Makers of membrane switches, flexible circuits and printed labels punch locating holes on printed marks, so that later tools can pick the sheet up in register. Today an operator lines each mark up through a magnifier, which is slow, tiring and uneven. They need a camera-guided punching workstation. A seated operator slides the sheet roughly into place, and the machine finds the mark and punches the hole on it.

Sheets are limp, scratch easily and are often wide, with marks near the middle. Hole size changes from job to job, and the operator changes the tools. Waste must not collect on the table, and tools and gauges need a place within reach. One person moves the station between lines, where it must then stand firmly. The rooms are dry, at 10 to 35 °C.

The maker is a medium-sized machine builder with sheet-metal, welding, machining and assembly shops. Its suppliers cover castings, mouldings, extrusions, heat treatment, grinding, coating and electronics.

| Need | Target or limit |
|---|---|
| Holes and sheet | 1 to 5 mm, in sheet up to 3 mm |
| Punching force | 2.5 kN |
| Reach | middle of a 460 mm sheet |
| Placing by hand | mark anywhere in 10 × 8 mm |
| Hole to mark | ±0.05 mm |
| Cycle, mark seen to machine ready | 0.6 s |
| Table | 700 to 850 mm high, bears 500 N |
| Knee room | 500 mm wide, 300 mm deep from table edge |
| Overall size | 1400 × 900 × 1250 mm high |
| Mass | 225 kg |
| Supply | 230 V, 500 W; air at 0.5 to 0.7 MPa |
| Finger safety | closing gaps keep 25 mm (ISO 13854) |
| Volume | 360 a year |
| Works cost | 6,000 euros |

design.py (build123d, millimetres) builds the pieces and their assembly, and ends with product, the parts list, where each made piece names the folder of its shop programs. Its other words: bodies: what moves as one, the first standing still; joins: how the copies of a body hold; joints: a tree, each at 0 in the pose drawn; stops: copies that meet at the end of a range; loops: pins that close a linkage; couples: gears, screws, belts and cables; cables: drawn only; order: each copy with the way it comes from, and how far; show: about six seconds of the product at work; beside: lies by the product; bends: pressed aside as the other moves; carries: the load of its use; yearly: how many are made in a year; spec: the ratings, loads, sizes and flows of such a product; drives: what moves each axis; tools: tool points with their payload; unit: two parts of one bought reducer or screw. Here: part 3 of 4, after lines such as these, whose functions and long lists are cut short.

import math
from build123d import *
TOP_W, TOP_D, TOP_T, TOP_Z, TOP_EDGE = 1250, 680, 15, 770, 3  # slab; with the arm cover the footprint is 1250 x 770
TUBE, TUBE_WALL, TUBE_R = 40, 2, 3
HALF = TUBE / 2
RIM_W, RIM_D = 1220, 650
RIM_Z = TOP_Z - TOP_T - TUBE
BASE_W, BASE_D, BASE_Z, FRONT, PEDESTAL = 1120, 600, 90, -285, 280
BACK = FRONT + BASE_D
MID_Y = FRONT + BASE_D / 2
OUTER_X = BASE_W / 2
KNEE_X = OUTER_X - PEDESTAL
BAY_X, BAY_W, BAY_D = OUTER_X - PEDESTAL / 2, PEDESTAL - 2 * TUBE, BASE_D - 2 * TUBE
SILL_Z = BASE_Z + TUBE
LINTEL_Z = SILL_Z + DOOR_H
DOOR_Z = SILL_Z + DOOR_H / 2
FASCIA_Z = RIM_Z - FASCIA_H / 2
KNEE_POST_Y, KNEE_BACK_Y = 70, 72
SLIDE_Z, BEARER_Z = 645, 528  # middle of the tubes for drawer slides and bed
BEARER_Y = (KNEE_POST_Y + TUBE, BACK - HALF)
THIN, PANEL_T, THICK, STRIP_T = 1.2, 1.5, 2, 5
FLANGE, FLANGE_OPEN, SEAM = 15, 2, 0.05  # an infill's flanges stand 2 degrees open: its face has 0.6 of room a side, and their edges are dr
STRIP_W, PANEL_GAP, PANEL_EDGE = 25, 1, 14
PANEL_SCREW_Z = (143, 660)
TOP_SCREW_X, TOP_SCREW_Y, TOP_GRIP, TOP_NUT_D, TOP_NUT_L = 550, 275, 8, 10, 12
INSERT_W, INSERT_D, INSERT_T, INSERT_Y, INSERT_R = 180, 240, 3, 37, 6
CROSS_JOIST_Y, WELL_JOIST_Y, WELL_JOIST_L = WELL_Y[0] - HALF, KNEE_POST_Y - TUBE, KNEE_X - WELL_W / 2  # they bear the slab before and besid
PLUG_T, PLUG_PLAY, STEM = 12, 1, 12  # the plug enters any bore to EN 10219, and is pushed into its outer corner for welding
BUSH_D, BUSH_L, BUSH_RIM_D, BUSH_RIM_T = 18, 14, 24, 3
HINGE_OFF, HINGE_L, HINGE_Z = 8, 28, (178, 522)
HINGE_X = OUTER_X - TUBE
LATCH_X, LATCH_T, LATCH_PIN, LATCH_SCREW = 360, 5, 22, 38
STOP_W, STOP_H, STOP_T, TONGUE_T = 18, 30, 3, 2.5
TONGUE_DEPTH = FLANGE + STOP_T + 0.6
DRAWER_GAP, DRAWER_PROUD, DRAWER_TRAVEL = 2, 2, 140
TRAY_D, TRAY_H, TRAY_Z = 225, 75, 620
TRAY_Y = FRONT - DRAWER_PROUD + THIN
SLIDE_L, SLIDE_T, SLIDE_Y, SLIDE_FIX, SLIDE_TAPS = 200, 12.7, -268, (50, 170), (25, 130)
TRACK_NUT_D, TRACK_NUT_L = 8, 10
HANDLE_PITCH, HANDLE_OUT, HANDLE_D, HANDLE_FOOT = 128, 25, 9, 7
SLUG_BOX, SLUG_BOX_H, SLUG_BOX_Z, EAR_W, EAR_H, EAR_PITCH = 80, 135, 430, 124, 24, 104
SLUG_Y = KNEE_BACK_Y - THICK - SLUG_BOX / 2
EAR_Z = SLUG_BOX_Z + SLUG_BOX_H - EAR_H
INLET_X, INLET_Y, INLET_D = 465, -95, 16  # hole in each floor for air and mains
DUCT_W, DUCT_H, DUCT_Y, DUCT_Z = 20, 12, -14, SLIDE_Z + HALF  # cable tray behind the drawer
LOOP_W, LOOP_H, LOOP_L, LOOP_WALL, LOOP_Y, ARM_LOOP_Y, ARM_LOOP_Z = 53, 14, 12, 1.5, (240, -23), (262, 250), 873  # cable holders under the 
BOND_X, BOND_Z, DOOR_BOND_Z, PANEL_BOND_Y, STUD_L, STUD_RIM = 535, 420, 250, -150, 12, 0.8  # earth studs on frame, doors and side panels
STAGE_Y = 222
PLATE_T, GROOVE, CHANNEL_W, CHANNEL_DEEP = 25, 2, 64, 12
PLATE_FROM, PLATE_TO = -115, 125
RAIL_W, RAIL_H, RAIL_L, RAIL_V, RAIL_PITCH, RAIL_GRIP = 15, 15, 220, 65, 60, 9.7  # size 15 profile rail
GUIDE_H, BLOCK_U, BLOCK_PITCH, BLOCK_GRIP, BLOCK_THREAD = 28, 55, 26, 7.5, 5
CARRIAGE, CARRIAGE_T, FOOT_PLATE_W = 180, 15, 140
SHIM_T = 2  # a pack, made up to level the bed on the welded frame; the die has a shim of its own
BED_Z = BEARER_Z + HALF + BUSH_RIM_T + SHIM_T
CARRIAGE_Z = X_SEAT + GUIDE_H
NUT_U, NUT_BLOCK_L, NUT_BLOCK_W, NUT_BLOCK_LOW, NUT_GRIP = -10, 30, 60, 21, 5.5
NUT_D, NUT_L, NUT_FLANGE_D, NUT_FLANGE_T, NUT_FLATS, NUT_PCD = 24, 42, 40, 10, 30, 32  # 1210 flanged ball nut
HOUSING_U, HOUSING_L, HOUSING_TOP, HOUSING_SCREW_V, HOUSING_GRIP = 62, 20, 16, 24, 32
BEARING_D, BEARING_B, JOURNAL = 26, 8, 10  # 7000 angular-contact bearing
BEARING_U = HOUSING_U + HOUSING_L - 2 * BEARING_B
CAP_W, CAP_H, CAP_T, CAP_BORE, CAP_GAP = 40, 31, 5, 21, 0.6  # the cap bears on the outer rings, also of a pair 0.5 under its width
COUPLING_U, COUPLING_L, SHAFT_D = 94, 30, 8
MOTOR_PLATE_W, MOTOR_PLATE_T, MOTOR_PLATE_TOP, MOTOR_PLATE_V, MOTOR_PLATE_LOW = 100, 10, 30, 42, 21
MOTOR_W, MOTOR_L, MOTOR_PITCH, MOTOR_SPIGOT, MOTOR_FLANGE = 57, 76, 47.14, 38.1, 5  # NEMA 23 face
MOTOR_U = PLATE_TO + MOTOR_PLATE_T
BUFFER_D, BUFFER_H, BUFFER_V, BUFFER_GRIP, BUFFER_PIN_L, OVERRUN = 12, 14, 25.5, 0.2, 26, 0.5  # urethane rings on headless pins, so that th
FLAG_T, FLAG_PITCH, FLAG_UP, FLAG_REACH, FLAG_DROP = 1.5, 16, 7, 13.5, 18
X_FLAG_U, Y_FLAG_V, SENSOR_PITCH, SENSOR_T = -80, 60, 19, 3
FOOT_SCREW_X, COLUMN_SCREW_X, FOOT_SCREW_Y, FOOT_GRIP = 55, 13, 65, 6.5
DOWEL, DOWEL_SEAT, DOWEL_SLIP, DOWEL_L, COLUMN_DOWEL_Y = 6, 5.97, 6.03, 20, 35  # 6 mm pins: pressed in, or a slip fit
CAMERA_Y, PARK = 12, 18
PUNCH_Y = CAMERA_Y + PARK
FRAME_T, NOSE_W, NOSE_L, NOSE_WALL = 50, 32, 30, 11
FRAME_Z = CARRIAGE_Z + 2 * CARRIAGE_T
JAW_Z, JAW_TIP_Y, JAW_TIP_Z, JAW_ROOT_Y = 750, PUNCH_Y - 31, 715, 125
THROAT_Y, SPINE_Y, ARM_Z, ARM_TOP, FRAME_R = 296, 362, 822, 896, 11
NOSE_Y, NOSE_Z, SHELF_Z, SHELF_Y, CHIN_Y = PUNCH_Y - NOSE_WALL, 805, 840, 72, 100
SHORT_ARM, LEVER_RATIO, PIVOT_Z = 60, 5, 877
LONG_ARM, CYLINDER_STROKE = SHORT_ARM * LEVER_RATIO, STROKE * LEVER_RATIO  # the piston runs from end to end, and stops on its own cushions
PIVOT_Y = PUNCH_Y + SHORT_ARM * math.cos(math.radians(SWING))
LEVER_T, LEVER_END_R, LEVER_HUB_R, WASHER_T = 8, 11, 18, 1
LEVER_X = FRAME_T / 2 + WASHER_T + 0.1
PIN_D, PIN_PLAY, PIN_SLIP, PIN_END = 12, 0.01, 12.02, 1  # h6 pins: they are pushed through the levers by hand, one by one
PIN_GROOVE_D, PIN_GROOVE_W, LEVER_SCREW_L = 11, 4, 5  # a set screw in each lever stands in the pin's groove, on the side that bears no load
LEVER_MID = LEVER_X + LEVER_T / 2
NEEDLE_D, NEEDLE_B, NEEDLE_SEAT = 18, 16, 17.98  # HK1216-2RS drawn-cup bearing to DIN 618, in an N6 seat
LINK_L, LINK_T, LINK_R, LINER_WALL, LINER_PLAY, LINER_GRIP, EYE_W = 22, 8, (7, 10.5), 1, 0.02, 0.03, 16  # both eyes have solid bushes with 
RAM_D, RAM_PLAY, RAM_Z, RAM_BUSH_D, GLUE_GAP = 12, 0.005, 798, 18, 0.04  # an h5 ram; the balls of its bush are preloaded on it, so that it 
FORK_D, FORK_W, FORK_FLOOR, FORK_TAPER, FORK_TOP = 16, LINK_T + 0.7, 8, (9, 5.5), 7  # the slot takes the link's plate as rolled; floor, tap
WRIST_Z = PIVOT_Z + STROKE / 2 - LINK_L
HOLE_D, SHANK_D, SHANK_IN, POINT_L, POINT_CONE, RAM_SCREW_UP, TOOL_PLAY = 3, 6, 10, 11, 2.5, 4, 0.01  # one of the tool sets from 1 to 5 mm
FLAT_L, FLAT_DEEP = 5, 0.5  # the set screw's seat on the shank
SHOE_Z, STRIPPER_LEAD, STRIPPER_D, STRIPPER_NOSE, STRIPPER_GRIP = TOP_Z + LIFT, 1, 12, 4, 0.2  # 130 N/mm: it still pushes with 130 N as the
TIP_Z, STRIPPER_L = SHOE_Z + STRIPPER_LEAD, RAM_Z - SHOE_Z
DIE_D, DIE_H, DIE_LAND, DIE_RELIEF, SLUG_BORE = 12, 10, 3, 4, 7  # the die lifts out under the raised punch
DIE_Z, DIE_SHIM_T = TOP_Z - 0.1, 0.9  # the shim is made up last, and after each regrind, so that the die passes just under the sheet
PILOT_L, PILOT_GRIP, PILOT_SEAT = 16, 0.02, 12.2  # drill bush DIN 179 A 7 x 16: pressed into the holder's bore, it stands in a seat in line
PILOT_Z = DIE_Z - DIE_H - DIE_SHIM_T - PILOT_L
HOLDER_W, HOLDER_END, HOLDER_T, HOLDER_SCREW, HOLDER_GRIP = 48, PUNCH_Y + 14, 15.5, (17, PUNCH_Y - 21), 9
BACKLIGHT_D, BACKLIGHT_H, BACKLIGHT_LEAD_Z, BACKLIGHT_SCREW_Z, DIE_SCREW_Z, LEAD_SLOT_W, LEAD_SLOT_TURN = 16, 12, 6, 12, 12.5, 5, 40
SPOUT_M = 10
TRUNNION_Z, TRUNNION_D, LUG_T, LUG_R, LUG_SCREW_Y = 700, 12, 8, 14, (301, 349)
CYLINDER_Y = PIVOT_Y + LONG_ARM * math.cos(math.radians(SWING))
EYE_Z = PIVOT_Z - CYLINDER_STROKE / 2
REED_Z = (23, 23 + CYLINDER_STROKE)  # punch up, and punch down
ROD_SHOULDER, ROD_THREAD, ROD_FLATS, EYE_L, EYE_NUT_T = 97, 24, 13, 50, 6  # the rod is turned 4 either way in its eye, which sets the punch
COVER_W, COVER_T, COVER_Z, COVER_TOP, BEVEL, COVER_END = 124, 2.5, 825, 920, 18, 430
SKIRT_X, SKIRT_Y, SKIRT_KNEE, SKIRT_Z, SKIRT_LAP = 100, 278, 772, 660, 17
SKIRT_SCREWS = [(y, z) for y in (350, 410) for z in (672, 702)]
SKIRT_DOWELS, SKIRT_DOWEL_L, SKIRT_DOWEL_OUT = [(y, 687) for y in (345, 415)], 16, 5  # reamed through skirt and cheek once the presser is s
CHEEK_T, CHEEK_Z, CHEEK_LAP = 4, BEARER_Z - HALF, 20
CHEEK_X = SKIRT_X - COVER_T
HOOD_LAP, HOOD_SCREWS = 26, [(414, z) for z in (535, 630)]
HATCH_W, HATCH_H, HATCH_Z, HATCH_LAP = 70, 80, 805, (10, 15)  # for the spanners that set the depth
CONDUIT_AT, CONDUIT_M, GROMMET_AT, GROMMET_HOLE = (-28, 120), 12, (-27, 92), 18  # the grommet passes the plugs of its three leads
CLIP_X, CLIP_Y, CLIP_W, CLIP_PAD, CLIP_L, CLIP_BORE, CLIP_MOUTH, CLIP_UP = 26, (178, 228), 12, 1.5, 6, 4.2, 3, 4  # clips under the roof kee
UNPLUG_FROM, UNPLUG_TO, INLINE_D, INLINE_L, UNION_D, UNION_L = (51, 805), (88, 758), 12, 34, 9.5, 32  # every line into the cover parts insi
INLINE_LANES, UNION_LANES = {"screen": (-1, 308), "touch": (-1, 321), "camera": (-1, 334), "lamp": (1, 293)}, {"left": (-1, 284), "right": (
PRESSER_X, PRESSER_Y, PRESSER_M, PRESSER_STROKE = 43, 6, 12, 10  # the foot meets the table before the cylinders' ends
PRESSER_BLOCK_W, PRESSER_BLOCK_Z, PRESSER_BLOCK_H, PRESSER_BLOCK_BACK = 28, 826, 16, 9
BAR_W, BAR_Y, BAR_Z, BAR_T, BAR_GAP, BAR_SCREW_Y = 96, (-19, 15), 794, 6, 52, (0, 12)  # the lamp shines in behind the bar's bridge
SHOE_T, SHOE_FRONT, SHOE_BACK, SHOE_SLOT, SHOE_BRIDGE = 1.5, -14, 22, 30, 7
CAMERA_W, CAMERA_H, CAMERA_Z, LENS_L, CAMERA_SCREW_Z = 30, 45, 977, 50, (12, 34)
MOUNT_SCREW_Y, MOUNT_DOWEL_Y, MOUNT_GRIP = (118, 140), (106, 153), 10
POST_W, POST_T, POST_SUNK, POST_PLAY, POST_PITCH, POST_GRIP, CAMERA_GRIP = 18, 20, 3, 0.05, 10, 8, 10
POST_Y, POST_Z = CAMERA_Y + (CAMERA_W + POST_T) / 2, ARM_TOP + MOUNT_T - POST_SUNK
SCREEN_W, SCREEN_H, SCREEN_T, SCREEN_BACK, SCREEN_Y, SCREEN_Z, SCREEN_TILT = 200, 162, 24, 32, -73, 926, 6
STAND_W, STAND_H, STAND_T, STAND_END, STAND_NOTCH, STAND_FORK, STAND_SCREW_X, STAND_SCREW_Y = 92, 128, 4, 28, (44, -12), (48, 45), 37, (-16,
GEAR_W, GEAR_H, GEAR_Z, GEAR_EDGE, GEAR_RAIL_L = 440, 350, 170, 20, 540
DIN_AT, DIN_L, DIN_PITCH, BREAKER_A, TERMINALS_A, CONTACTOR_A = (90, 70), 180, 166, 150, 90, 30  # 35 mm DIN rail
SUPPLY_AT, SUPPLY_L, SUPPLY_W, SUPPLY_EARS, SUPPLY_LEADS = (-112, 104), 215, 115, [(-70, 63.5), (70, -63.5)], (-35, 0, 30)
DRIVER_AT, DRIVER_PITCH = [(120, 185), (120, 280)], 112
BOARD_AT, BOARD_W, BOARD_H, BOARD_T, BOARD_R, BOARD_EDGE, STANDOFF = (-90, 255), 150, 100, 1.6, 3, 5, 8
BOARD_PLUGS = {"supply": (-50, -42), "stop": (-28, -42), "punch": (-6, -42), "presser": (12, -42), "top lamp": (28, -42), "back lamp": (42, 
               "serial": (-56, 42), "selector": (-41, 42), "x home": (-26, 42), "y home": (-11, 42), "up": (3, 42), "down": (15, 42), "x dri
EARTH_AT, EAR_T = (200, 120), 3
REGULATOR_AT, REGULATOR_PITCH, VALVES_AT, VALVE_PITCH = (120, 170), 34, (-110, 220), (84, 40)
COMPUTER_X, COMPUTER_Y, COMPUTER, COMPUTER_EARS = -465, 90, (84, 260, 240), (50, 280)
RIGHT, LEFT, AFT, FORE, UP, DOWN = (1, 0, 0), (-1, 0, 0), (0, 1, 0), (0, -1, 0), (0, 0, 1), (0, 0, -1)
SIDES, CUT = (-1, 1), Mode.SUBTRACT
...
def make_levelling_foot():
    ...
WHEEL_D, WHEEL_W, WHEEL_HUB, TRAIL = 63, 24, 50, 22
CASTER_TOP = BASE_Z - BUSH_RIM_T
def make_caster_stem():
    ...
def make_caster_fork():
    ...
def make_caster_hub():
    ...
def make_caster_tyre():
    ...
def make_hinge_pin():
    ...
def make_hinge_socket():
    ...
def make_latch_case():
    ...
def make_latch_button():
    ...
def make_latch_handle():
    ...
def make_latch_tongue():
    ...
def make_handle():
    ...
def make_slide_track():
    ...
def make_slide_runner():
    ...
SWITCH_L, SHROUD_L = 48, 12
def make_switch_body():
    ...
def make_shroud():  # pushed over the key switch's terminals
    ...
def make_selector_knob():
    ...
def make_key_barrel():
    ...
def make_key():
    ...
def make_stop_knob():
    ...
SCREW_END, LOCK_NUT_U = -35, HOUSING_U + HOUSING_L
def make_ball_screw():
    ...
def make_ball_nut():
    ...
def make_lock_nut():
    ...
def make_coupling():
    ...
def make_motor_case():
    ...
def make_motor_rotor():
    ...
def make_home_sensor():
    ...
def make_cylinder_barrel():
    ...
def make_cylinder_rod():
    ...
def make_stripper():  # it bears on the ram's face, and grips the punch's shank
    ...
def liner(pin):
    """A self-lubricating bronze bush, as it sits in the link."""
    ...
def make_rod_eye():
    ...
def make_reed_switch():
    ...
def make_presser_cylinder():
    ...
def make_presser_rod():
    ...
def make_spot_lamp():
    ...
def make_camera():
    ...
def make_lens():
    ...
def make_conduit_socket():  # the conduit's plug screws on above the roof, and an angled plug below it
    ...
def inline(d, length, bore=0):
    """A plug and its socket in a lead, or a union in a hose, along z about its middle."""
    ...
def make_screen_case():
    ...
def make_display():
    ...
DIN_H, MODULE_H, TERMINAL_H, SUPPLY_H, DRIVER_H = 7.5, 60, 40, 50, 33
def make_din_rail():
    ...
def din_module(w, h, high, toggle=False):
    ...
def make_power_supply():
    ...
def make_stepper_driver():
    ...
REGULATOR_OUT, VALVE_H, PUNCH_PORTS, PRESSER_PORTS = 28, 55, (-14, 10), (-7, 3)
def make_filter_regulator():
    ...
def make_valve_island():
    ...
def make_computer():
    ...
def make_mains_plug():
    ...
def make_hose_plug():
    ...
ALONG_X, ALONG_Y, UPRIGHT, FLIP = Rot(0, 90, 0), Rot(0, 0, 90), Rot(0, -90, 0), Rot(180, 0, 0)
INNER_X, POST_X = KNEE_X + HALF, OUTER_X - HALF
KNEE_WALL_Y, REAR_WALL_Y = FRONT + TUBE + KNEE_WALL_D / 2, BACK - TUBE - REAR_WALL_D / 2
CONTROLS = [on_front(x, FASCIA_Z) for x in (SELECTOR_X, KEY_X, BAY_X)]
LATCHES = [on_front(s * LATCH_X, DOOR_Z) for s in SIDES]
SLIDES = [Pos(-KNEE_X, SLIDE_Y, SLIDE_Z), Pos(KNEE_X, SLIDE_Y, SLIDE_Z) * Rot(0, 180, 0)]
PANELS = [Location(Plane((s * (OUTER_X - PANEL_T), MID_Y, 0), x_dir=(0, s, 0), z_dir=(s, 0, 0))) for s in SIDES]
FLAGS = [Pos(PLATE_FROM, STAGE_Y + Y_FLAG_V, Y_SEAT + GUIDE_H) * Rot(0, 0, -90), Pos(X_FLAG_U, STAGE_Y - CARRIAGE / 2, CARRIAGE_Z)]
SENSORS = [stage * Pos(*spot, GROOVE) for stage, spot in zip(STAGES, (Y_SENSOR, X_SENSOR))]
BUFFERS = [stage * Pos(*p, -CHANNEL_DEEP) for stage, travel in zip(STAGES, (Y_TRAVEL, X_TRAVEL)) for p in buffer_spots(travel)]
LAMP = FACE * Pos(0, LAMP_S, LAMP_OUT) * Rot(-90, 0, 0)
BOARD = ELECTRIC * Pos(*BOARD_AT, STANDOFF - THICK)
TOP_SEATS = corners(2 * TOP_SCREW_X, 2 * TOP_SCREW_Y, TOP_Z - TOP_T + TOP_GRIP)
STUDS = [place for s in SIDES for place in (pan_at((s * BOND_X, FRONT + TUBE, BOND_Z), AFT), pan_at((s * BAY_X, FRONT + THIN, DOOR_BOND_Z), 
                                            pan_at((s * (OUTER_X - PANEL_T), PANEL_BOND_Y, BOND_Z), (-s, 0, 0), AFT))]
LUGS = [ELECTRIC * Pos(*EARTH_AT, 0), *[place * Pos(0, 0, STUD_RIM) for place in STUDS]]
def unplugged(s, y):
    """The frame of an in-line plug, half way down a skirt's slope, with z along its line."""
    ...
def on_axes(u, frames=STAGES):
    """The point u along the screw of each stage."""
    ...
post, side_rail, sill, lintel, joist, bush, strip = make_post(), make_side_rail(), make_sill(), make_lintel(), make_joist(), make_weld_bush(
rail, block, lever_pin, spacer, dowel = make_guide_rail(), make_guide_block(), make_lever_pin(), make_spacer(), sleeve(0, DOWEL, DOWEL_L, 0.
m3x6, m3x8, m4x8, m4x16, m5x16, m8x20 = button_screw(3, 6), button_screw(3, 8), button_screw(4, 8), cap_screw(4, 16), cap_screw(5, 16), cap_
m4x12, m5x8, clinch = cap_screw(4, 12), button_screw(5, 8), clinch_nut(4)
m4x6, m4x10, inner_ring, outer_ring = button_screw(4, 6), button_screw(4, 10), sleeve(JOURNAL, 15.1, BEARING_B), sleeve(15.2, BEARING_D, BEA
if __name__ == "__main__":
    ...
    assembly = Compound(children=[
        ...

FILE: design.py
        Pos(0, CROSS_JOIST_Y, RIM_Z + HALF) * make_knee_rail(),  # Knee rail
        *[Pos(s * (KNEE_X - WELL_JOIST_L / 2), WELL_JOIST_Y, RIM_Z + HALF) * make_well_joist() for s in SIDES],  # Well joist
        *[Pos(s * INNER_X, KNEE_POST_Y, (SILL_Z + RIM_Z) / 2) * UPRIGHT * make_knee_post() for s in SIDES],  # Knee post
        *[pan_at((s * INNER_X, KNEE_WALL_Y, SLIDE_Z), (-s, 0, 0), AFT) * make_slide_rail() for s in SIDES],  # Slide rail
        *[Pos(s * INNER_X, REAR_WALL_Y, BEARER_Z) * ALONG_Y * make_bed_rail() for s in SIDES],  # Bed rail
        *[Pos(0, y, BEARER_Z) * make_bearer() for y in BEARER_Y],  # Bearer
        *[Pos(s * x, 0, RIM_Z + HALF) * Rot(0, 0, -90 * s) * joist for s in SIDES for x in (POST_X, INNER_X)],  # Joist
        Pos(0, HALF - RIM_D / 2, RIM_Z + HALF) * make_front_rim(),  # Front rim
        *[Pos(s * (RIM_W / 2 - HALF), 0, RIM_Z + HALF) * Rot(0, 0, 90 * s) * make_side_rim() for s in SIDES],  # Side rim
        *[pan_at((s * REAR_RIM_X, REAR_RIM_Y, RIM_Z + HALF), (0, 0, -s), (s, 0, 0)) * make_rear_rim() for s in SIDES],  # Rear rim
        *[Pos(*p, BASE_Z) * make_foot_plug() for p in FEET],  # Foot plug
        *[place * Pos(0, 0, BASE_Z) * FLIP * bush for place in CASTERS],  # Weld bush
        *[Pos(*p, BEARER_Z + HALF) * bush for p in BED_BOLTS],  # Weld bush
        *[pan_at((s * (OUTER_X - PANEL_T - STRIP_T / 2) - k * STRIP_T / 2, MID_Y + k * (BAY_D - STRIP_W) / 2, 0), (k, 0, 0), UP) * strip for s in SIDES for k in SIDES],  # Panel strip
        *[pan_at((s * (KNEE_X + TUBE), MID_Y, GEAR_Z + z), (s, 0, 0), AFT) * make_gear_rail() for s in SIDES for z in (GEAR_EDGE, GEAR_H - GEAR_EDGE)],  # Gear rail
        *[on_front(s * (KNEE_X + TUBE + STOP_W / 2), DOOR_Z + LATCH_PIN, -FLANGE) * make_door_stop() for s in SIDES],  # Door stop
        *[pan_at((s * KNEE_X, KNEE_WALL_Y, (SILL_Z + SLIDE_Z - HALF) / 2), (s, 0, 0), AFT) * make_knee_wall() for s in SIDES],  # Knee wall
        *[pan_at((s * KNEE_X, REAR_WALL_Y, (SILL_Z + BEARER_Z - HALF) / 2), (s, 0, 0), AFT) * make_rear_wall() for s in SIDES],  # Rear wall
        pan_at((0, KNEE_BACK_Y, DOOR_Z), AFT, LEFT) * make_knee_back(),  # Knee back
        Pos(0, (KNEE_BACK_Y + FRONT + TUBE) / 2, LINTEL_Z) * make_knee_roof(),  # Knee roof
        *[pan_at((s * BAY_X, MID_Y, SILL_Z), DOWN, (-s, 0, 0)) * make_floor() for s in SIDES],  # Floor
        *[pan_at((s * BAY_X, BACK, (SILL_Z + RIM_Z) / 2), FORE) * make_rear_panel() for s in SIDES],  # Rear panel
        pan_at((-BAY_X, FRONT, FASCIA_Z), AFT) * make_left_fascia(),  # Left fascia
        pan_at((BAY_X, FRONT, FASCIA_Z), AFT) * make_right_fascia(),  # Right fascia
        Pos(0, BACK, CHEEK_MID) * make_left_cheek(),  # Left cheek
        Pos(0, BACK, CHEEK_MID) * make_right_cheek(),  # Right cheek
        Pos(0, DUCT_Y, DUCT_Z) * make_cable_tray(),  # Cable tray
        *[pan_at((s * KNEE_X, SLIDE_Y + y, SLIDE_Z), (s, 0, 0), AFT) * sleeve(4, TRACK_NUT_D, TRACK_NUT_L) for s in SIDES for y in SLIDE_FIX],  # Track nut
        *[Pos(*p, SILL_Z - THICK) * FLIP * clinch for p in COMPUTER_SCREWS],  # Floor nut
        *[pan_at((s * EAR_PITCH / 2, KNEE_BACK_Y + THICK, EAR_Z), AFT) * clinch for s in SIDES],  # Slug box nut
        *[pan_at((s * (CHEEK_X - CHEEK_T), *p), (-s, 0, 0), AFT) * clinch_nut(6) for s in SIDES for p in SKIRT_SCREWS],  # Skirt nut
        Pos(0, COVER_END, CHEEK_Z) * make_hood_back(),  # Hood back
        *[aim((s * (CHEEK_X + THICK), *p), (-s, 0, 0)) * m4x6 for s in SIDES for p in HOOD_SCREWS],  # Hood screw
        *[Pos(s * HINGE_X, FRONT - HINGE_OFF, z - HINGE_L) * Rot(0, 0, 45 - 45 * s) * make_hinge_pin() for s in SIDES for z in HINGE_Z],  # Hinge pin
        *[Pos(*p, 0) * make_levelling_foot() for p in FEET],  # Levelling foot
        *[Pos(*p, BASE_Z) * FLIP * nut(STEM, 18, 6) for p in FEET],  # Foot nut
        *[place * make_caster_stem() for place in CASTERS],  # Caster stem
        *[place * make_caster_fork() for place in CASTERS],  # Caster fork
        *[place * Pos(TRAIL, WHEEL_W / 2, WHEEL_D / 2) * Rot(90, 0, 0) * make_caster_hub() for place in CASTERS],  # Caster hub
        *[place * Pos(TRAIL, WHEEL_W / 2, WHEEL_D / 2) * Rot(90, 0, 0) * make_caster_tyre() for place in CASTERS],  # Caster tyre
        *[pan_at((s * BAY_X, FRONT, DOOR_Z), AFT, (-s, 0, 0)) * make_door() for s in SIDES],  # Door
        *[Pos(s * HINGE_X, FRONT - HINGE_OFF, z) * Rot(0, 0, 45 + 45 * s) * make_hinge_socket() for s in SIDES for z in HINGE_Z],  # Hinge socket
        *[place * make_latch_case() for place in LATCHES],  # Latch case
        *[place * make_latch_button() for place in LATCHES],  # Latch button
        *[place * Pos(0, LATCH_PIN, 0) * make_latch_handle() for place in LATCHES],  # Latch handle
        *[place * Pos(0, LATCH_PIN, -TONGUE_DEPTH) * Rot(0, 0, 90 + 90 * s) * make_latch_tongue() for s, place in zip(SIDES, LATCHES)],  # Latch tongue
        *[place * aim((0, LATCH_PIN, -TONGUE_DEPTH - TONGUE_T), UP) * m4x8 for place in LATCHES],  # Tongue screw
        *[place * aim((0, s * LATCH_SCREW, -THIN), UP) * button_screw(3, 5) for place in LATCHES for s in SIDES],  # Latch screw
        *[place * make_side_panel() for place in PANELS],  # Side panel
        *[place * Pos(s * (BAY_D / 2 - PANEL_EDGE), z, PANEL_T) * m5x8 for place in PANELS for s in SIDES for z in PANEL_SCREW_Z],  # Panel screw
        *[place * make_slide_track() for place in SLIDES],  # Slide track
        *[place * make_slide_runner() for place in SLIDES],  # Slide runner
        *[place * aim((1.5, y, 0), LEFT) * m4x8 for place in SLIDES for y in SLIDE_FIX],  # Track screw
        pan_at((0, FRONT - DRAWER_PROUD, FASCIA_Z), AFT) * make_drawer_front(),  # Drawer front
        Pos(0, TRAY_Y, TRAY_Z) * make_drawer_tray(),  # Drawer tray
        on_front(0, FASCIA_Z, DRAWER_PROUD) * make_handle(),  # Handle
        *[aim((s * HANDLE_PITCH / 2, TRAY_Y, FASCIA_Z), FORE) * m4x8 for s in SIDES],  # Handle screw
        *[place * aim((SLIDE_T + THIN, y, 0), LEFT) * m4x8 for place in SLIDES for y in SLIDE_TAPS],  # Drawer screw
        CONTROLS[0] * make_switch_body(),  # Lamp selector
        CONTROLS[0] * Rot(0, 0, 30) * make_selector_knob(),  # Selector knob
        CONTROLS[1] * make_switch_body(),  # Power switch
        CONTROLS[1] * make_key_barrel(),  # Key barrel
        CONTROLS[1] * Rot(0, 0, -20) * make_key(),  # Key
        CONTROLS[2] * make_switch_body(),  # Stop switch
        CONTROLS[2] * Rot(0, 0, 35) * make_stop_knob(),  # Stop knob
        *[place * Pos(0, 0, -THIN) * FLIP * nut(22, 26, 4) for place in CONTROLS],  # Switch nut
        CONTROLS[1] * make_shroud(),  # Shroud
        *[Pos(*p) * sleeve(5, TOP_NUT_D, TOP_NUT_L) for p in corners(2 * TOP_SCREW_X, 2 * TOP_SCREW_Y, TOP_Z - TOP_T - TOP_NUT_L)],  # Top nut
        Pos(0, 0, TOP_Z) * make_top(),  # Top
        *[Pos(*p) * sleeve(5.3, 10, 1) for p in TOP_SEATS],  # Top washer
        *[Pos(*p) * Pos(0, 0, 1) * m5x16 for p in TOP_SEATS],  # Top screw
        Pos(0, INSERT_Y, TOP_Z - INSERT_T) * make_work_insert(),  # Work insert
        Pos(0, SLUG_Y, SLUG_BOX_Z + SLUG_BOX_H / 2) * UPRIGHT * make_slug_box(),  # Slug box
        Pos(0, SLUG_Y, SLUG_BOX_Z) * make_slug_box_floor(),  # Slug box floor
        pan_at((0, KNEE_BACK_Y, EAR_Z), FORE) * make_slug_box_ear(),  # Slug box ear
        *[aim((s * EAR_PITCH / 2, KNEE_BACK_Y - THICK, EAR_Z), AFT) * m4x8 for s in SIDES],  # Slug box screw
        *[Pos(*p, BED_Z - SHIM_T) * sleeve(13, BUSH_RIM_D, SHIM_T) for p in BED_BOLTS],  # Shim
        Y_STAGE * make_bed(),  # Bed
        *[Pos(*p, BED_Z + PLATE_T) * cap_screw(12, 40) for p in BED_BOLTS],  # Bed bolt
        X_STAGE * make_saddle(),  # Saddle
        Pos(0, STAGE_Y, CARRIAGE_Z) * make_carriage(),  # Carriage
        *[stage * Pos(0, s * RAIL_V, 0) * rail for stage in STAGES for s in SIDES],  # Guide rail
        *[stage * Pos(*p, RAIL_GRIP) * m4x16 for stage in STAGES for p in RAIL_HOLES],  # Rail screw
        *[rider * Pos(*p, 0) * block for rider in RIDERS for p in BLOCKS],  # Guide block
        *[rider * Pos(*p, GUIDE_H + BLOCK_GRIP) * m4x12 for rider in RIDERS for p in BLOCK_HOLES],  # Block screw

        *[place * ALONG_X * make_ball_screw() for place in on_axes(0)],  # Ball screw
        *[place * make_ball_nut() for place in on_axes(NUT_U, RIDERS)],  # Ball nut
        *[place * make_nut_block() for place in on_axes(NUT_U, RIDERS)],  # Nut block
        *[place * aim((-NUT_FLANGE_T, *p), RIGHT) * m4x16 for place in on_axes(NUT_U, RIDERS) for p in NUT_HOLES],  # Flange screw
        *[rider * Pos(*p, GUIDE_H + NUT_GRIP) * m5x16 for rider in RIDERS for p in NUT_BLOCK_HOLES],  # Nut block screw
        *[place * make_bearing_block() for place in on_axes(HOUSING_U)],  # Bearing block
        *[stage * Pos(*p, HOUSING_GRIP - CHANNEL_DEEP) * cap_screw(5, 40) for stage in STAGES for p in HOUSING_HOLES],  # Bearing block screw
        *[place * Pos(k * BEARING_B, 0, 0) * ALONG_X * outer_ring for place in on_axes(BEARING_U) for k in (0, 1)],  # Outer ring
        *[place * Pos(k * BEARING_B, 0, 0) * ALONG_X * inner_ring for place in on_axes(BEARING_U) for k in (0, 1)],  # Inner ring
        *[place * make_bearing_cap() for place in on_axes(LOCK_NUT_U)],  # Bearing cap
        *[place * aim((CAP_T, *p), LEFT) * cap_screw(3, 12) for place in on_axes(LOCK_NUT_U) for p in CAP_HOLES],  # Cap screw
        *[place * ALONG_X * make_lock_nut() for place in on_axes(LOCK_NUT_U)],  # Lock nut
        *[place * ALONG_X * make_coupling() for place in on_axes(COUPLING_U)],  # Coupling
        *[place * make_motor_plate() for place in on_axes(PLATE_TO)],  # Motor plate
        *[place * aim((0, s * MOTOR_PLATE_V, -MOTOR_PLATE_LOW), LEFT) * cap_screw(6, 20) for place in on_axes(MOTOR_U) for s in SIDES],  # Motor plate screw
        *[place * make_motor_case() for place in on_axes(MOTOR_U)],  # Motor case
        *[place * make_motor_rotor() for place in on_axes(MOTOR_U)],  # Motor rotor
        *[place * aim((MOTOR_FLANGE, *p), LEFT) * m4x12 for place in on_axes(MOTOR_U) for p in corners(MOTOR_PITCH, MOTOR_PITCH)],  # Motor screw
        *[place * sleeve(DOWEL - BUFFER_GRIP, BUFFER_D, BUFFER_H) for place in BUFFERS],  # Buffer
        *[place * Pos(0, 0, GROOVE + CHANNEL_DEEP - PLATE_T) * sleeve(0, DOWEL, BUFFER_PIN_L, 0.6) for place in BUFFERS],  # Buffer pin
        *[place * make_home_sensor() for place in SENSORS],  # Home sensor
        *[place * Pos(*p, SENSOR_T) * m3x8 for place in SENSORS for p in sensor_holes((0, 0))],  # Sensor screw
        *[place * make_home_flag() for place in FLAGS],  # Home flag
        *[place * aim((k * FLAG_PITCH, -FLAG_T, FLAG_UP), AFT) * m3x6 for place in FLAGS for k in (0, 1)],  # Flag screw
        Pos(0, STAGE_Y, CARRIAGE_Z + CARRIAGE_T) * make_foot_plate(),  # Foot plate
        *[Pos(s * FOOT_SCREW_X, STAGE_Y, CARRIAGE_Z + CARRIAGE_T - DOWEL_L / 2) * dowel for s in SIDES],  # Dowel
        *[Pos(0, STAGE_Y + s * COLUMN_DOWEL_Y, FRAME_Z - DOWEL_L / 2) * dowel for s in SIDES],  # Dowel
        *[Pos(0, y, ARM_TOP - DOWEL_L / 2) * dowel for y in MOUNT_DOWEL_Y],  # Dowel
        *[Pos(x, STAGE_Y + y, CARRIAGE_Z + CARRIAGE_T + FOOT_GRIP) * m8x20 for x, y in corners(2 * FOOT_SCREW_X, 2 * FOOT_SCREW_Y)],  # Foot plate screw
        *[aim((x, STAGE_Y + y, FRAME_Z - FOOT_GRIP), UP) * m8x20 for x, y in corners(2 * COLUMN_SCREW_X, 2 * FOOT_SCREW_Y)],  # Column screw
        make_c_frame(),  # C-frame
        Pos(0, PUNCH_Y, NOSE_Z) * sleeve(RAM_D, RAM_BUSH_D - GLUE_GAP, SHELF_Z - NOSE_Z, 0.5),  # Ram bush
        *[aim((s * FRAME_T / 2 - s * NEEDLE_B, PIVOT_Y, PIVOT_Z), (-s, 0, 0)) * sleeve(PIN_D, NEEDLE_D, NEEDLE_B, 0.3) for s in SIDES],  # Needle bearing
        *[aim((s * (LEVER_X - WASHER_T), PIVOT_Y, PIVOT_Z), (-s, 0, 0)) * sleeve(PIN_D + 0.1, 26, WASHER_T) for s in SIDES],  # Thrust washer
        Pos(0, PUNCH_Y, JAW_TIP_Z) * FLIP * fitting(SPOUT_M, 10, 14, 16, SLUG_BORE),  # Slug spout
        *[LEVER * Pos(s * LEVER_MID, 0, 0) * make_lever() for s in SIDES],  # Lever
        *[LEVER * Pos(0, y, 0) * ALONG_X * lever_pin for y in LEVER_PINS],  # Lever pin
        *[LEVER * aim((s * LEVER_MID, y, side[2] * (PIN_GROOVE_D / 2 + LEVER_SCREW_L)), -Vector(side)) * set_screw(4, LEVER_SCREW_L) for s in SIDES for y, side in LEVER_PINS.items()],  # Lever screw
        *[LEVER * Pos(s * (LEVER_X + EYE_W / 2) / 2, LONG_ARM, 0) * ALONG_X * spacer for s in SIDES],  # Spacer
        LINK * make_link(),  # Link
        LINK * liner(DOWEL),  # Wrist bush
        LINK * Pos(LINK_L, 0, 0) * liner(PIN_D),  # Link bush
        Pos(-FORK_D / 2, PUNCH_Y, WRIST_Z) * ALONG_X * sleeve(0, DOWEL, FORK_D, 0.6),  # Wrist pin
        Pos(0, PUNCH_Y, RAM_Z) * SCREW_AFT * make_ram(),  # Ram
        Pos(0, PUNCH_Y, TIP_Z) * SCREW_AFT * make_punch(),  # Punch
        aim((0, PUNCH_Y + SHANK_D / 2 - FLAT_DEEP + 4, RAM_Z + RAM_SCREW_UP), FORE) * set_screw(3, 4),  # Punch screw
        Pos(0, PUNCH_Y, SHOE_Z) * make_stripper(),  # Stripper cap
        *[CYLINDER * Pos(s * (FRAME_T + LUG_T) / 2, 0, 0) * make_trunnion_lug() for s in SIDES],  # Trunnion lug
        *[aim((s * (FRAME_T / 2 + LUG_T), y, TRUNNION_Z), (-s, 0, 0)) * m8x20 for s in SIDES for y in LUG_SCREW_Y],  # Lug screw
        CYLINDER * make_cylinder_barrel(),  # Cylinder barrel
        CYLINDER * make_cylinder_rod(),  # Cylinder rod
        *[CYLINDER * Pos(0, 0, z) * make_reed_switch() for z in REED_Z],  # Reed switch
        Pos(0, CYLINDER_Y, EYE_Z) * make_rod_eye(),  # Rod eye
        Pos(0, CYLINDER_Y, EYE_Z - EYE_L) * FLIP * nut(12, 18, EYE_NUT_T),  # Eye nut
        Pos(0, 0, JAW_Z) * make_die_holder(),  # Die holder
        *[Pos(s * HOLDER_SCREW[0], HOLDER_SCREW[1], JAW_Z + HOLDER_GRIP) * m5x16 for s in SIDES],  # Holder screw
        Pos(0, PUNCH_Y, PILOT_Z) * sleeve(SLUG_BORE, DIE_D + PILOT_GRIP, PILOT_L, 0.7),  # Die pilot
        Pos(0, PUNCH_Y, PILOT_Z + PILOT_L) * sleeve(SLUG_BORE, DIE_D - 0.2, DIE_SHIM_T),  # Die shim
        Pos(0, PUNCH_Y, DIE_Z) * make_die(),  # Die
        aim((0, PUNCH_Y + DIE_D / 2 + 8, JAW_Z + DIE_SCREW_Z), FORE) * set_screw(3, 8),  # Die screw
        Pos(0, CAMERA_Y, JAW_Z + HOLDER_T - BACKLIGHT_H) * sleeve(0, BACKLIGHT_D - 0.1, BACKLIGHT_H, 0.5),  # Back lamp
        aim((0, CAMERA_Y - BACKLIGHT_D / 2 + 0.05 - 5, JAW_Z + BACKLIGHT_SCREW_Z), AFT) * set_screw(3, 5),  # Back lamp screw
        make_arm_cover(),  # Arm cover
        make_cover_front(),  # Cover front
        make_cover_back(),  # Cover back
        *[Pos(*p, COVER_TOP - COVER_T) * FLIP * clinch for p in STAND_HOLES],  # Cover nut
        *[pan_at((x, COVER_END - COVER_T, z), FORE) * clinch for x, z in HATCH_SCREWS],  # Hatch nut
        pan_at((0, COVER_END, HATCH_Z), AFT) * make_hatch(),  # Hatch
        *[aim((x, COVER_END + COVER_T, z), FORE) * m4x8 for x, z in HATCH_SCREWS],  # Hatch screw
        *[FACE * Pos(*p, -COVER_T) * FLIP * clinch_nut(3) for p in LAMP_SCREWS],  # Lamp bracket nut
        make_left_skirt(),  # Left skirt
        make_right_skirt(),  # Right skirt
        *[aim((s * SKIRT_X, *p), (-s, 0, 0)) * button_screw(6, 12) for s in SIDES for p in SKIRT_SCREWS],  # Skirt screw
        *[pan_at((s * (SKIRT_X + SKIRT_DOWEL_OUT), *p), (-s, 0, 0), AFT) * make_pull_dowel() for s in SIDES for p in SKIRT_DOWELS],  # Skirt dowel
        *[place * make_presser_block() for place in PRESSER],  # Presser block
        *[FACE * Pos(*p, 0) * cap_screw(3, 8) for p in PRESSER_SCREWS],  # Presser block screw
        *[place * make_presser_cylinder() for place in PRESSER],  # Presser cylinder
        *[place * make_presser_rod() for place in PRESSER],  # Presser rod
        Pos(0, 0, BAR_Z) * make_presser_bar(),  # Presser bar
        *[aim((s * PRESSER_X, PRESSER_Y, BAR_Z), UP) * button_screw(3, 12) for s in SIDES],  # Bar screw
        Pos(0, 0, SHOE_Z) * make_presser_foot(),  # Presser foot
        *[aim((s * (BAR_W / 2 + SHOE_T), y, BAR_Z + BAR_T / 2), (-s, 0, 0)) * m3x6 for s in SIDES for y in BAR_SCREW_Y],  # Presser foot screw
        FACE * make_lamp_bracket(),  # Lamp bracket
        *[FACE * Pos(*p, COVER_T) * cap_screw(3, 8) for p in LAMP_SCREWS],  # Lamp bracket screw
        LAMP * make_spot_lamp(),  # Spot lamp
        LAMP * Pos(0, 0, COVER_T) * nut(6, 10, 3),  # Lamp nut
        Pos(0, 0, ARM_TOP) * make_camera_plate(),  # Camera plate
        *[Pos(0, y, ARM_TOP + MOUNT_GRIP) * cap_screw(6, 20) for y in MOUNT_SCREW_Y],  # Camera plate screw
        Pos(0, POST_Y, POST_Z) * make_camera_post(),  # Camera post
        *[aim((x, POST_Y + y, POST_Z - POST_GRIP), UP) * m4x16 for x, y in POST_HOLES],  # Camera post screw
        Pos(0, CAMERA_Y, CAMERA_Z) * make_camera(),  # Camera
        Pos(0, CAMERA_Y, CAMERA_Z) * make_lens(),  # Lens
        *[aim((0, POST_Y - POST_T / 2 + CAMERA_GRIP, CAMERA_Z + z), FORE) * m4x16 for z in CAMERA_SCREW_Z],  # Camera screw
        Pos(*CONDUIT_AT, COVER_TOP) * make_conduit_socket(),  # Conduit fitting
        Pos(*CONDUIT_AT, COVER_TOP - COVER_T) * FLIP * nut(CONDUIT_M, 15, 3),  # Conduit nut
        Pos(*GROMMET_AT, COVER_TOP) * make_grommet(),  # Grommet
        *[unplugged(*lane) * inline(INLINE_D, INLINE_L) for lane in INLINE_LANES.values()],  # In-line plug
        *[unplugged(*lane) * inline(UNION_D, UNION_L, 2.5) for lane in UNION_LANES.values()],  # Hose union
        Pos(0, 0, COVER_TOP) * make_screen_stand(),  # Screen stand
        *[Pos(*p, COVER_TOP + STAND_T) * m4x10 for p in STAND_HOLES],  # Stand screw
        SCREEN * make_screen_case(),  # Screen case
        SCREEN * make_display(),  # Display
        *[SCREEN * aim((*p, -SCREEN_BACK - STAND_T), UP) * m4x10 for p in VESA_HOLES],  # Screen screw
        ELECTRIC * make_electric_plate(),  # Electric plate
        AIR * make_air_plate(),  # Air plate
        *[place * Pos(*p, -THICK) * FLIP * clinch for place, spots in ((ELECTRIC, ELECTRIC_SCREWS + DIN_SCREWS), (AIR, AIR_SCREWS)) for p in spots],  # Plate nut
        *[place * Pos(*p, 0) * m5x8 for place in (AIR, ELECTRIC) for p in GEAR_HOLES],  # Plate screw
        *[ELECTRIC * Pos(*p, -THICK) * sleeve(3, CLINCH[3], STANDOFF) for p in STANDOFFS],  # Standoff
        BOARD * make_motion_board(),  # Motion board
        *[BOARD * Pos(*p, BOARD_T) * m3x6 for p in BOARD_HOLES],  # Board screw
        ELECTRIC * Pos(*EARTH_AT, -THICK) * sleeve(0, 5, 12),  # Earth stud
        *[place * make_weld_stud() for place in STUDS],  # Weld stud
        *[place * sleeve(5.3, 10, 0.6) for place in LUGS],  # Toothed washer
        *[place * Pos(0, 0, 0.6) * nut(5, 8, 4.7) for place in LUGS],  # Earth nut
        *[Pos(s * INNER_X, LOOP_Y[k], RIM_Z) * FLIP * make_cable_holder() for s, k in ((-1, 0), (1, 0), (1, 1))],  # Cable holder
        *[pan_at((s * (COVER_W / 2 - COVER_T), y, ARM_LOOP_Z), (-s, 0, 0), AFT) * make_cable_holder() for s, y in zip(SIDES, ARM_LOOP_Y)],  # Cable holder
        *[Pos(s * CLIP_X, y, COVER_TOP - COVER_T) * FLIP * make_cable_clip() for y in CLIP_Y for s in SIDES],  # Cable clip
        ELECTRIC * Pos(*DIN_AT, 0) * make_din_rail(),  # DIN rail
        *[ELECTRIC * Pos(*p, 1) * m4x6 for p in DIN_SCREWS],  # DIN rail screw
        ELECTRIC * Pos(BREAKER_A, DIN_AT[1], 0) * din_module(36, 80, MODULE_H, True),  # Breaker
        ELECTRIC * Pos(TERMINALS_A, DIN_AT[1], 0) * din_module(60, 56, TERMINAL_H),  # Terminals
        ELECTRIC * Pos(CONTACTOR_A, DIN_AT[1], 0) * din_module(36, 80, MODULE_H),  # Contactor
        ELECTRIC * Pos(*SUPPLY_AT, 0) * make_power_supply(),  # Power supply
        *[ELECTRIC * Pos(*p, 0) * make_stepper_driver() for p in DRIVER_AT],  # Stepper driver
        *[ELECTRIC * Pos(*p, EAR_T) * m4x8 for p in ELECTRIC_SCREWS],  # Unit screw
        AIR * Pos(*REGULATOR_AT, 0) * make_filter_regulator(),  # Filter regulator
        AIR * Pos(*VALVES_AT, 0) * make_valve_island(),  # Valve island
        *[AIR * Pos(*p, EAR_T) * m4x8 for p in AIR_SCREWS],  # Unit screw
        Pos(COMPUTER_X, COMPUTER_Y, SILL_Z) * make_computer(),  # Computer
        *[Pos(*p, SILL_Z + EAR_T) * m4x8 for p in COMPUTER_SCREWS],  # Computer screw
        Pos(*AIR_INLET, SILL_Z - THICK) * FLIP * fitting(INLET_D, 20, 19, 14, 8),  # Air inlet
        Pos(*MAINS_INLET, SILL_Z - THICK) * FLIP * make_gland(),  # Gland
        *[Pos(*p, SILL_Z) * nut(INLET_D, 20, 5) for p in (AIR_INLET, MAINS_INLET)],  # Inlet nut
        PLUG_END * make_mains_plug(),  # Mains plug
        HOSE_END * make_hose_plug(),  # Hose plug
    ])


# ---------------------------------------------------------------- the product
GREY, BLUE, BLACK, ALU, ZINC, STEEL, BLACKENED = "#c6c9c9 paint", "#135fc6 paint", "black plastic", "aluminium", "zinc steel", "steel", "blackened steel"
S235, DC01, AL6061, O1 = "mild steel S235", "steel DC01", "aluminium 6061-T6", "tool steel O1"


def n(name, *numbers):
    return [f"{name}-{k}" for k in numbers]


def some(name, last, first=1):
    return n(name, *range(first, last + 1))


def one(*names, k=1):
    return [f"{name}-{k}" for name in names]


def made(material, finish, *names):
    return {name: {"folder": name.lower().replace(" ", "_").replace("-", "_"), "material": material, "finish": finish} for name in names}


def standard(size, *names, **more):
    return {name: {"bought": size, **more} for name in names}


def unit(bought, material, finish, grams, *threads):
    return {"bought": bought, "material": material, "finish": finish, "grams": grams, **({"threads": [t for group in threads for t in group]} if threads else {})}


def thread(spots, way, d, length, male=False, pitch=None):
    return [{"male": male, "d": d, "pitch": pitch or PITCH[d], "from": list(p), "to": list(Vector(p) + Vector(way) * length)} for p in spots]


ORIGIN = [(0, 0, 0)]
CASTER, HINGE, LATCH, SLIDE = "swivel caster 63 with brake, M12 stem, 80 kg", "weld-on lift-off hinge 12 x 56", "flush push-button cabinet latch 28 x 88", "ball-bearing drawer slide 200 x 35"
GUIDE, SCREW, BEARING = "linear guide, size 15 rail 220 with two preloaded blocks", "ball screw 1210 with preloaded flanged nut, C5", "angular-contact ball bearing 7000 (10 x 26 x 8), paired back to back with light preload"
MOTOR, PIN_CYLINDER = "stepper motor NEMA 23 x 76, 1.8 deg, 2 N m, 4.2 A, for a 48 V driver", "air pin cylinder 8 x 10, spring return, M12 x 1"
RAM_CYLINDER = "air cylinder 40 x 40, double acting, cushioned at both ends, trunnion mount, 1 MPa"
SELECTOR, KEY_SWITCH, STOP_SWITCH = "selector switch 22 mm, 24 V 3 A", "key switch 22 mm, two-pole, 250 V 10 A", "latching stop switch 22 mm, 24 V 3 A"
MONITOR = "8 inch touch monitor 12 V 8 W"

PIECES = {
    **made(S235, GREY, "Post", "Side rail", "Sill", "Lintel", "Knee rail", "Knee post", "Slide rail", "Bed rail", "Bearer", "Joist", "Well joist", "Front rim", "Side rim", "Rear rim", "Foot plug", "Weld bush",
           "Panel strip", "Gear rail", "Door stop", "Left cheek", "Right cheek", "Slug box", "Screen stand"),
    **made(DC01, GREY, "Knee wall", "Rear wall", "Knee back", "Knee roof", "Floor", "Rear panel", "Left fascia", "Right fascia", "Hood back", "Drawer front", "Drawer tray", "Slug box floor",
           "Slug box ear", "Arm cover", "Cover front", "Cover back", "Hatch", "Left skirt", "Right skirt", "Cable tray"),
    **made(DC01, BLUE, "Door", "Side panel"),
    **made(DC01, ZINC, "Home flag", "Electric plate", "Air plate"),
    **made(DC01, BLACKENED, "Lamp bracket"),
    **made("acrylic", "#cfcbc2 plastic", "Top"),
    **made("stainless steel 304", "stainless steel", "Work insert", "Presser foot"),
    **made(S235, BLACKENED, "Bed", "Saddle", "Carriage", "Foot plate", "Bearing cap", "Spacer"),
    **made(S235, "nickel", "C-frame", "Die holder"),
    **made("steel C45", BLACKENED, "Lever", "Link", "Trunnion lug"),
    **made(AL6061, ALU, "Nut block", "Bearing block", "Motor plate", "Presser block", "Presser bar", "Camera plate", "Camera post"),
    **made(O1, STEEL, "Lever pin", "Ram", "Punch", "Die"),
    **made("FR4", "green plastic", "Motion board"),
    # The screws of stages, head and presser go in with medium thread locker, and the tools' set screws with a weak one.
    **standard("ISO7380 M3x5", "Latch screw"), **standard("ISO7380 M3x6", "Flag screw", "Presser foot screw", "Board screw"), **standard("ISO7380 M3x8", "Sensor screw"),
    **standard("ISO7380 M3x12", "Bar screw"), **standard("ISO7380 M4x6", "Hood screw", "DIN rail screw"), **standard("ISO7380 M4x10", "Stand screw", "Screen screw"),
    **standard("ISO7380 M4x8", "Tongue screw", "Track screw", "Handle screw", "Drawer screw", "Slug box screw", "Unit screw", "Computer screw", "Hatch screw"),
    **standard("ISO7380 M5x8", "Panel screw", "Plate screw", finish=ZINC), **standard("ISO7380 M6x12", "Skirt screw"),
    **standard("ISO4762 M3x8", "Presser block screw", "Lamp bracket screw", finish=BLACKENED), **standard("ISO4762 M3x12", "Cap screw"),
    **standard("ISO4762 M4x12", "Motor screw", "Block screw"), **standard("ISO4762 M4x16", "Rail screw", "Flange screw", "Camera screw", "Camera post screw"),
    **standard("ISO4762 M5x16", "Top screw", "Nut block screw", "Holder screw", finish=BLACKENED), **standard("ISO4762 M5x40", "Bearing block screw"), **standard("ISO4762 M6x20", "Motor plate screw", "Camera plate screw"),
    **standard("ISO4762 M8x20", "Foot plate screw", "Column screw", "Lug screw"), **standard("ISO4762 M12x40", "Bed bolt"),
    **standard("ISO4026 M3x4", "Punch screw"), **standard("ISO4026 M3x5", "Back lamp screw"), **standard("ISO4026 M3x8", "Die screw"), **standard("ISO4026 M4x5", "Lever screw"),
    **standard("ISO4035 M12", "Foot nut"), **standard("ISO4035 M12x1.25", "Eye nut"), **standard("ISO4035 M6", "Lamp nut"), **standard("ISO4032 M5", "Earth nut"), **standard("ISO7089 M5", "Top washer"),
    **standard("CLINCH M3", "Lamp bracket nut"), **standard("CLINCH M4", "Floor nut", "Slug box nut", "Cover nut", "Hatch nut", "Plate nut"), **standard("CLINCH M6", "Skirt nut"),
    **standard("ISO2338 6x20", "Dowel"), **standard("STANDOFF M3x8", "Standoff"), **standard("STUD M5x12", "Earth stud"), **standard("GLAND M16", "Gland"),
    "Wrist pin": unit("hardened dowel pin ISO 8734 6 x 16", "bearing steel 100Cr6", STEEL, 3.5), "Shim": unit("shim pack 13 x 24 x 2", DC01, STEEL, 5),
    "Skirt dowel": unit("pull dowel ISO 8735 6 x 16", "bearing steel 100Cr6", STEEL, 3), "Die shim": unit("shim pack 7 x 11.8 x 0.9, in steps of 0.05", "spring steel", STEEL, 0.5),
    "Die pilot": unit("drill bush DIN 179 A 7 x 12 x 16, hardened and ground", "case-hardening steel 16MnCr5", STEEL, 9),
    "Ram bush": unit("stroke ball bush 12 x 18 x 35, preloaded, sealed and greased for life", "bearing steel 100Cr6", STEEL, 28),
    "Wrist bush": unit("solid bush 6 x 8 x 8, self-lubricating bronze with graphite, 100 MPa", "phosphor bronze", "bronze", 1.3),
    "Link bush": unit("solid bush 12 x 14 x 8, self-lubricating bronze with graphite, 100 MPa", "phosphor bronze", "bronze", 2.4),
    "Weld stud": unit("weld stud ISO 13918 M5 x 12", S235, STEEL, 2, thread([(0, 0, STUD_L)], DOWN, 5, STUD_L - STUD_RIM, True)), "Cable holder": unit("self-adhesive cable holder 53 x 14", "PA6", "white plastic", 3),
    "Cable clip": unit("self-adhesive clip for a 4 mm line, 12 x 12", "PA6", "white plastic", 0.4),
    "Levelling foot": unit("levelling foot 62, M12 x 90", S235, "brass", 260, thread([(0, 0, FOOT_STEM[1])], DOWN, STEM, FOOT_STEM[1] - FOOT_STEM[0], True)),
    "Caster stem": unit(CASTER, S235, ZINC, 120, thread([(0, 0, CASTER_TOP)], UP, STEM, 15, True)),
    "Caster fork": unit(CASTER, S235, "#d9dbdc paint", 220), "Caster hub": unit(CASTER, "PP", "#a39a82 plastic", 40), "Caster tyre": unit(CASTER, "TPU", "#35211b plastic", 30),
    "Top nut": unit("weld-in threaded sleeve M5, 10 x 12", S235, GREY, 6, thread(ORIGIN, UP, 5, TOP_NUT_L)),
    "Track nut": unit("weld-in threaded sleeve M4, 8 x 10", S235, GREY, 3, thread(ORIGIN, UP, 4, TRACK_NUT_L)),
    "Hinge pin": unit(HINGE, S235, GREY, 36), "Hinge socket": unit(HINGE, S235, BLUE, 28),
    "Latch case": unit(LATCH, "zinc", "chrome", 90, thread([(0, s * LATCH_SCREW, 0) for s in SIDES], UP, 3, LATCH_T - 0.5)), "Latch button": unit(LATCH, "ABS", "red plastic", 2),
    "Latch handle": unit(LATCH, "zinc", "chrome", 17, thread([(0, 0, -TONGUE_DEPTH - TONGUE_T + 0.2)], UP, 4, 9.8)), "Latch tongue": unit("latch cam 32 x 2.5", S235, ZINC, 9),
    "Slide track": unit(SLIDE, DC01, ZINC, 110), "Slide runner": unit(SLIDE, DC01, ZINC, 100, thread([(SLIDE_T, y, 0) for y in SLIDE_TAPS], LEFT, 4, 8)),
    "Handle": unit("bow handle 128", "zinc", "chrome", 80, thread([(s * HANDLE_PITCH / 2, 0, 0) for s in SIDES], UP, 4, 8)),
    **{name: unit(kind, "zinc", finish, 45, thread(ORIGIN, DOWN, 22, 14, True, 1)) for name, kind, finish in
       (("Lamp selector", SELECTOR, "chrome"), ("Power switch", KEY_SWITCH, "chrome"), ("Stop switch", STOP_SWITCH, BLACK))},
    "Selector knob": unit(SELECTOR, "PA6", BLACK, 5), "Key barrel": unit(KEY_SWITCH, "PA6", BLACK, 8), "Key": unit(KEY_SWITCH, "nickel silver", "chrome", 7), "Stop knob": unit(STOP_SWITCH, "PA6", BLACK, 12),
    "Switch nut": unit("panel nut M22 x 1", "brass C360", "nickel", 7, thread(ORIGIN, UP, 22, 4, pitch=1)),
    "Guide rail": unit(GUIDE, "bearing steel 100Cr6", STEEL, 320), "Guide block": unit(GUIDE, "bearing steel 100Cr6", STEEL, 180, thread(corners(BLOCK_PITCH, BLOCK_PITCH, GUIDE_H), DOWN, 4, BLOCK_THREAD)),
    "Ball screw": unit(SCREW, "bearing steel 100Cr6", STEEL, 110, thread([(0, 0, COUPLING_U - 0.5)], DOWN, JOURNAL, 13, True, 1)), "Ball nut": unit(SCREW, "bearing steel 100Cr6", STEEL, 130),
    "Outer ring": unit(BEARING, "bearing steel 100Cr6", STEEL, 13), "Inner ring": unit(BEARING, "bearing steel 100Cr6", STEEL, 6),
    "Lock nut": unit("bearing lock nut M10 x 1", "steel C45", BLACKENED, 10, thread(ORIGIN, UP, JOURNAL, 11, pitch=1)),
    "Coupling": unit("clamp coupling 25 x 30, bores 8", AL6061, ALU, 32),
    "Motor case": unit(MOTOR, AL6061, "black paint", 780), "Motor rotor": unit(MOTOR, "steel C45", STEEL, 280),
    "Buffer": unit("push-on buffer of urethane rubber 6 x 12 x 14, 95 Shore A", "rubber", "black rubber", 1.4), "Buffer pin": unit("hardened dowel pin ISO 8734 6 x 26", "bearing steel 100Cr6", STEEL, 5.7),
    "Home sensor": unit("slotted photo sensor 24 V 35 mA", "PC", BLACK, 4),
    "Needle bearing": unit("needle bearing HK1216-2RS (12 x 18 x 16), sealed and greased for life", "bearing steel 100Cr6", STEEL, 11), "Thrust washer": unit("thrust washer 12 x 26 x 1", "phosphor bronze", "bronze", 4),
    "Slug spout": unit("push-in fitting M10 for 10 mm tube", "brass C360", "brass", 17, thread(ORIGIN, DOWN, SPOUT_M, 10, True)),
    "Stripper cap": unit("push-on stripper of urethane rubber 12 x 22, 90 Shore A", "rubber", "black rubber", 2.3),

    "Cylinder barrel": unit(RAM_CYLINDER, AL6061, ALU, 480), "Cylinder rod": unit(RAM_CYLINDER, "steel C45", STEEL, 210, thread([(0, 0, ROD_SHOULDER)], UP, 12, ROD_THREAD, True, 1.25)),
    "Reed switch": unit("reed switch 24 V, 5 to 40 mA, with spring clip", "PA6", BLACK, 12),
    "Rod eye": unit("rod end 12, M12 x 1.25", "steel C45", ZINC, 115, thread([(0, 0, -EYE_L)], UP, 12, 22, pitch=1.25)),
    "Back lamp": unit("LED back light 16 mm, 24 V 0.5 W", "acrylic", "white plastic", 4),
    "Presser cylinder": unit(PIN_CYLINDER, "brass C360", "nickel", 18, thread(ORIGIN, UP, PRESSER_M, PRESSER_BLOCK_H, True, 1)),
    "Presser rod": unit(PIN_CYLINDER, "stainless steel 303", "stainless steel", 7, thread([(0, 0, BAR_Z + BAR_T - PRESSER_BLOCK_Z)], UP, 3, 8)),
    "Spot lamp": unit("LED spot lamp 14 mm, 24 V 0.5 W", AL6061, "chrome", 12, thread(ORIGIN, UP, 6, 7, True)),
    "Camera": unit("CCD camera 12 V 1.5 W, C-mount", AL6061, "black paint", 75, thread([(0, CAMERA_W / 2, z) for z in CAMERA_SCREW_Z], FORE, 4, 7), thread(ORIGIN, UP, 25.4, 5, pitch=0.794)),
    "Lens": unit("macro lens 50 mm, C-mount", AL6061, "black paint", 80, thread(ORIGIN, UP, 25.4, 4, True, 0.794)),
    "Conduit fitting": unit("bulkhead connector M12 x 1 with its two plugs, video and 12 V", "brass C360", "nickel", 18, thread(ORIGIN, DOWN, CONDUIT_M, 7, True, 1)),
    "Conduit nut": unit("lock nut M12 x 1", "brass C360", "nickel", 2, thread(ORIGIN, UP, CONDUIT_M, 3, pitch=1)), "Grommet": unit("grommet 18 x 2.5", "rubber NBR", "black rubber", 1),
    "In-line plug": unit("in-line plug and socket 12 mm, keyed, 30 V 2 A", "PA6", BLACK, 6), "Hose union": unit("push-in union for 4 mm hose", "acetal (POM)", BLACK, 3),
    "Shroud": unit("insulating boot for a 22 mm switch, IP2X", "PVC", BLACK, 5),
    "Screen case": unit(MONITOR, "ABS", BLACK, 480, thread([(*p, -SCREEN_BACK) for p in VESA_HOLES], UP, 4, 8)), "Display": unit(MONITOR, "glass", "#c9bfe6 plastic", 220),
    "Toothed washer": unit("toothed lock washer DIN 6797 A 5.3", "spring steel", ZINC, 0.2),
    "DIN rail": unit("DIN rail 35 x 7.5 x 180", DC01, ZINC, 60), "Breaker": unit("circuit breaker with rail clip, two-pole, 230 V 6 A, finger-safe to IP2X", "PA6 V0", "white plastic", 220),
    "Terminals": unit("terminal block with rail clip, 230 V 20 A, finger-safe to IP2X", "PA6 V0", "grey plastic", 90),
    "Contactor": unit("contactor with rail clip, three-pole, 25 A, coil 24 V 2 W", "PA6 V0", "white plastic", 230),
    "Power supply": unit("power supply 230 V to 48 V 6.5 A and 24 V 2 A, fused, with a terminal cover to IP2X", AL6061, ALU, 1100),
    "Stepper driver": unit("microstepping driver 48 V 5.6 A", AL6061, "black paint", 280),
    "Filter regulator": unit("air filter regulator G1/4 with gauge, 1 MPa", "aluminium A380", ALU, 310),
    "Valve island": unit("manifold with a 5/2 and a 3/2 solenoid valve, 24 V 3 W, spring return", AL6061, ALU, 620),
    "Computer": unit("industrial computer with capture card, 230 V 90 W, fused", AL6061, "dark grey paint", 5500),
    "Air inlet": unit("bulkhead push-in union 8 mm, M16 x 1.5", "brass C360", "nickel", 45, thread(ORIGIN, DOWN, INLET_D, 20, True, 1.5)),
    "Inlet nut": unit("lock nut M16 x 1.5", "brass C360", "nickel", 6, thread(ORIGIN, UP, INLET_D, 5, pitch=1.5)),
    "Mains plug": unit("earthed mains plug 250 V 10 A", "PVC", BLACK, 35), "Hose plug": unit("air coupling plug for 8 mm hose", "brass C360", "nickel", 30),
}


def cable(d, finish, *way, body="frame"):
    """A lead through the corners of way, each rounded (a fourth number is its radius). A body's name lets the next bend flex, and that body carries what follows."""
    points, owners, radii = [], [], []
    for stop in way:
        if isinstance(stop, str):
            body = stop
        else:
            points, owners, radii = points + [Vector(*stop[:3])], owners + [body], radii + [stop[3] if len(stop) > 3 else 3.3 * d]
    ways = [(b - a).normalized() for a, b in zip(points, points[1:])]
    through = [(owners[0], points[0], ways[0])]
    for k, (a, b) in enumerate(zip(ways, ways[1:]), 1):
        reach = max(radii[k] * math.tan(math.radians(a.get_angle(b)) / 2), d)
        through += [(owners[k - 1], points[k] - a * reach, a), (owners[k], points[k] + b * reach, b)]
    through.append((owners[-1], points[-1], ways[-1]))
    return {"d": d, "finish": finish, "through": [[owner, [round(v, 2) for v in p], [round(v, 3) for v in w]] for owner, p, w in through]}


def socket(a, b, high, layer):
    """A socket on the electric plate, and the corner above it where its lead turns."""
    return [at(ELECTRIC, a, b, high), at(ELECTRIC, a, b, layer)]


def on_board(name, layer):
    return socket(BOARD_AT[0] + BOARD_PLUGS[name][0], BOARD_AT[1] + BOARD_PLUGS[name][1], STANDOFF - THICK + BOARD_T, layer)


def on_driver(k, a, layer):
    return socket(DRIVER_AT[k][0] + a, DRIVER_AT[k][1] + 32, DRIVER_H, layer)


def on_rail(a, b, layer, high=MODULE_H):
    return socket(a, DIN_AT[1] + b, high, layer)


def on_supply(b, layer):
    return socket(SUPPLY_AT[0] + SUPPLY_L / 2 - 10, SUPPLY_AT[1] + b, SUPPLY_H / 2, layer)


def jumper(d, finish, start, end):
    return cable(d, finish, *start, *end[::-1])


def across(d, finish, start, side, high, *end):
    """From the electric plate, through the cable tray, into the left pedestal; side and high give its place in the tray."""
    y, z = DUCT_Y + 5.6 * side, DUCT_Z + high
    return cable(d, finish, *start, (start[1][0], y, z), (end[0][0], y, z), *end)


def to_control(x):
    return [(x, -110, FASCIA_Z), (x, FRONT + SWITCH_L, FASCIA_Z)]


def to_computer(k):
    y, z = COMPUTER_Y + 40 * k - 80, SILL_Z + COMPUTER[2] + 8
    return [(COMPUTER_X, y, z + 110), (COMPUTER_X, y, z)]


def to_valve(s, b, layer):
    return [at(AIR, VALVES_AT[0] + 15 * s, VALVES_AT[1] + b, z) for z in (layer, VALVE_H)]


def to_coil(s):
    return [at(AIR, VALVES_AT[0] + 15 * s, VALVES_AT[1] + b, 40) for b in (130, 62)]


def under_rim(s, y, z, x, lane=None):
    """From the foot of the arm, past the rear post and through the holder under the joist, into a pedestal."""
    return [(s * 200, y, z), *[(s * u, lane or y - 50, RIM_Z - LOOP_H / 2) for u in (262, x)]]
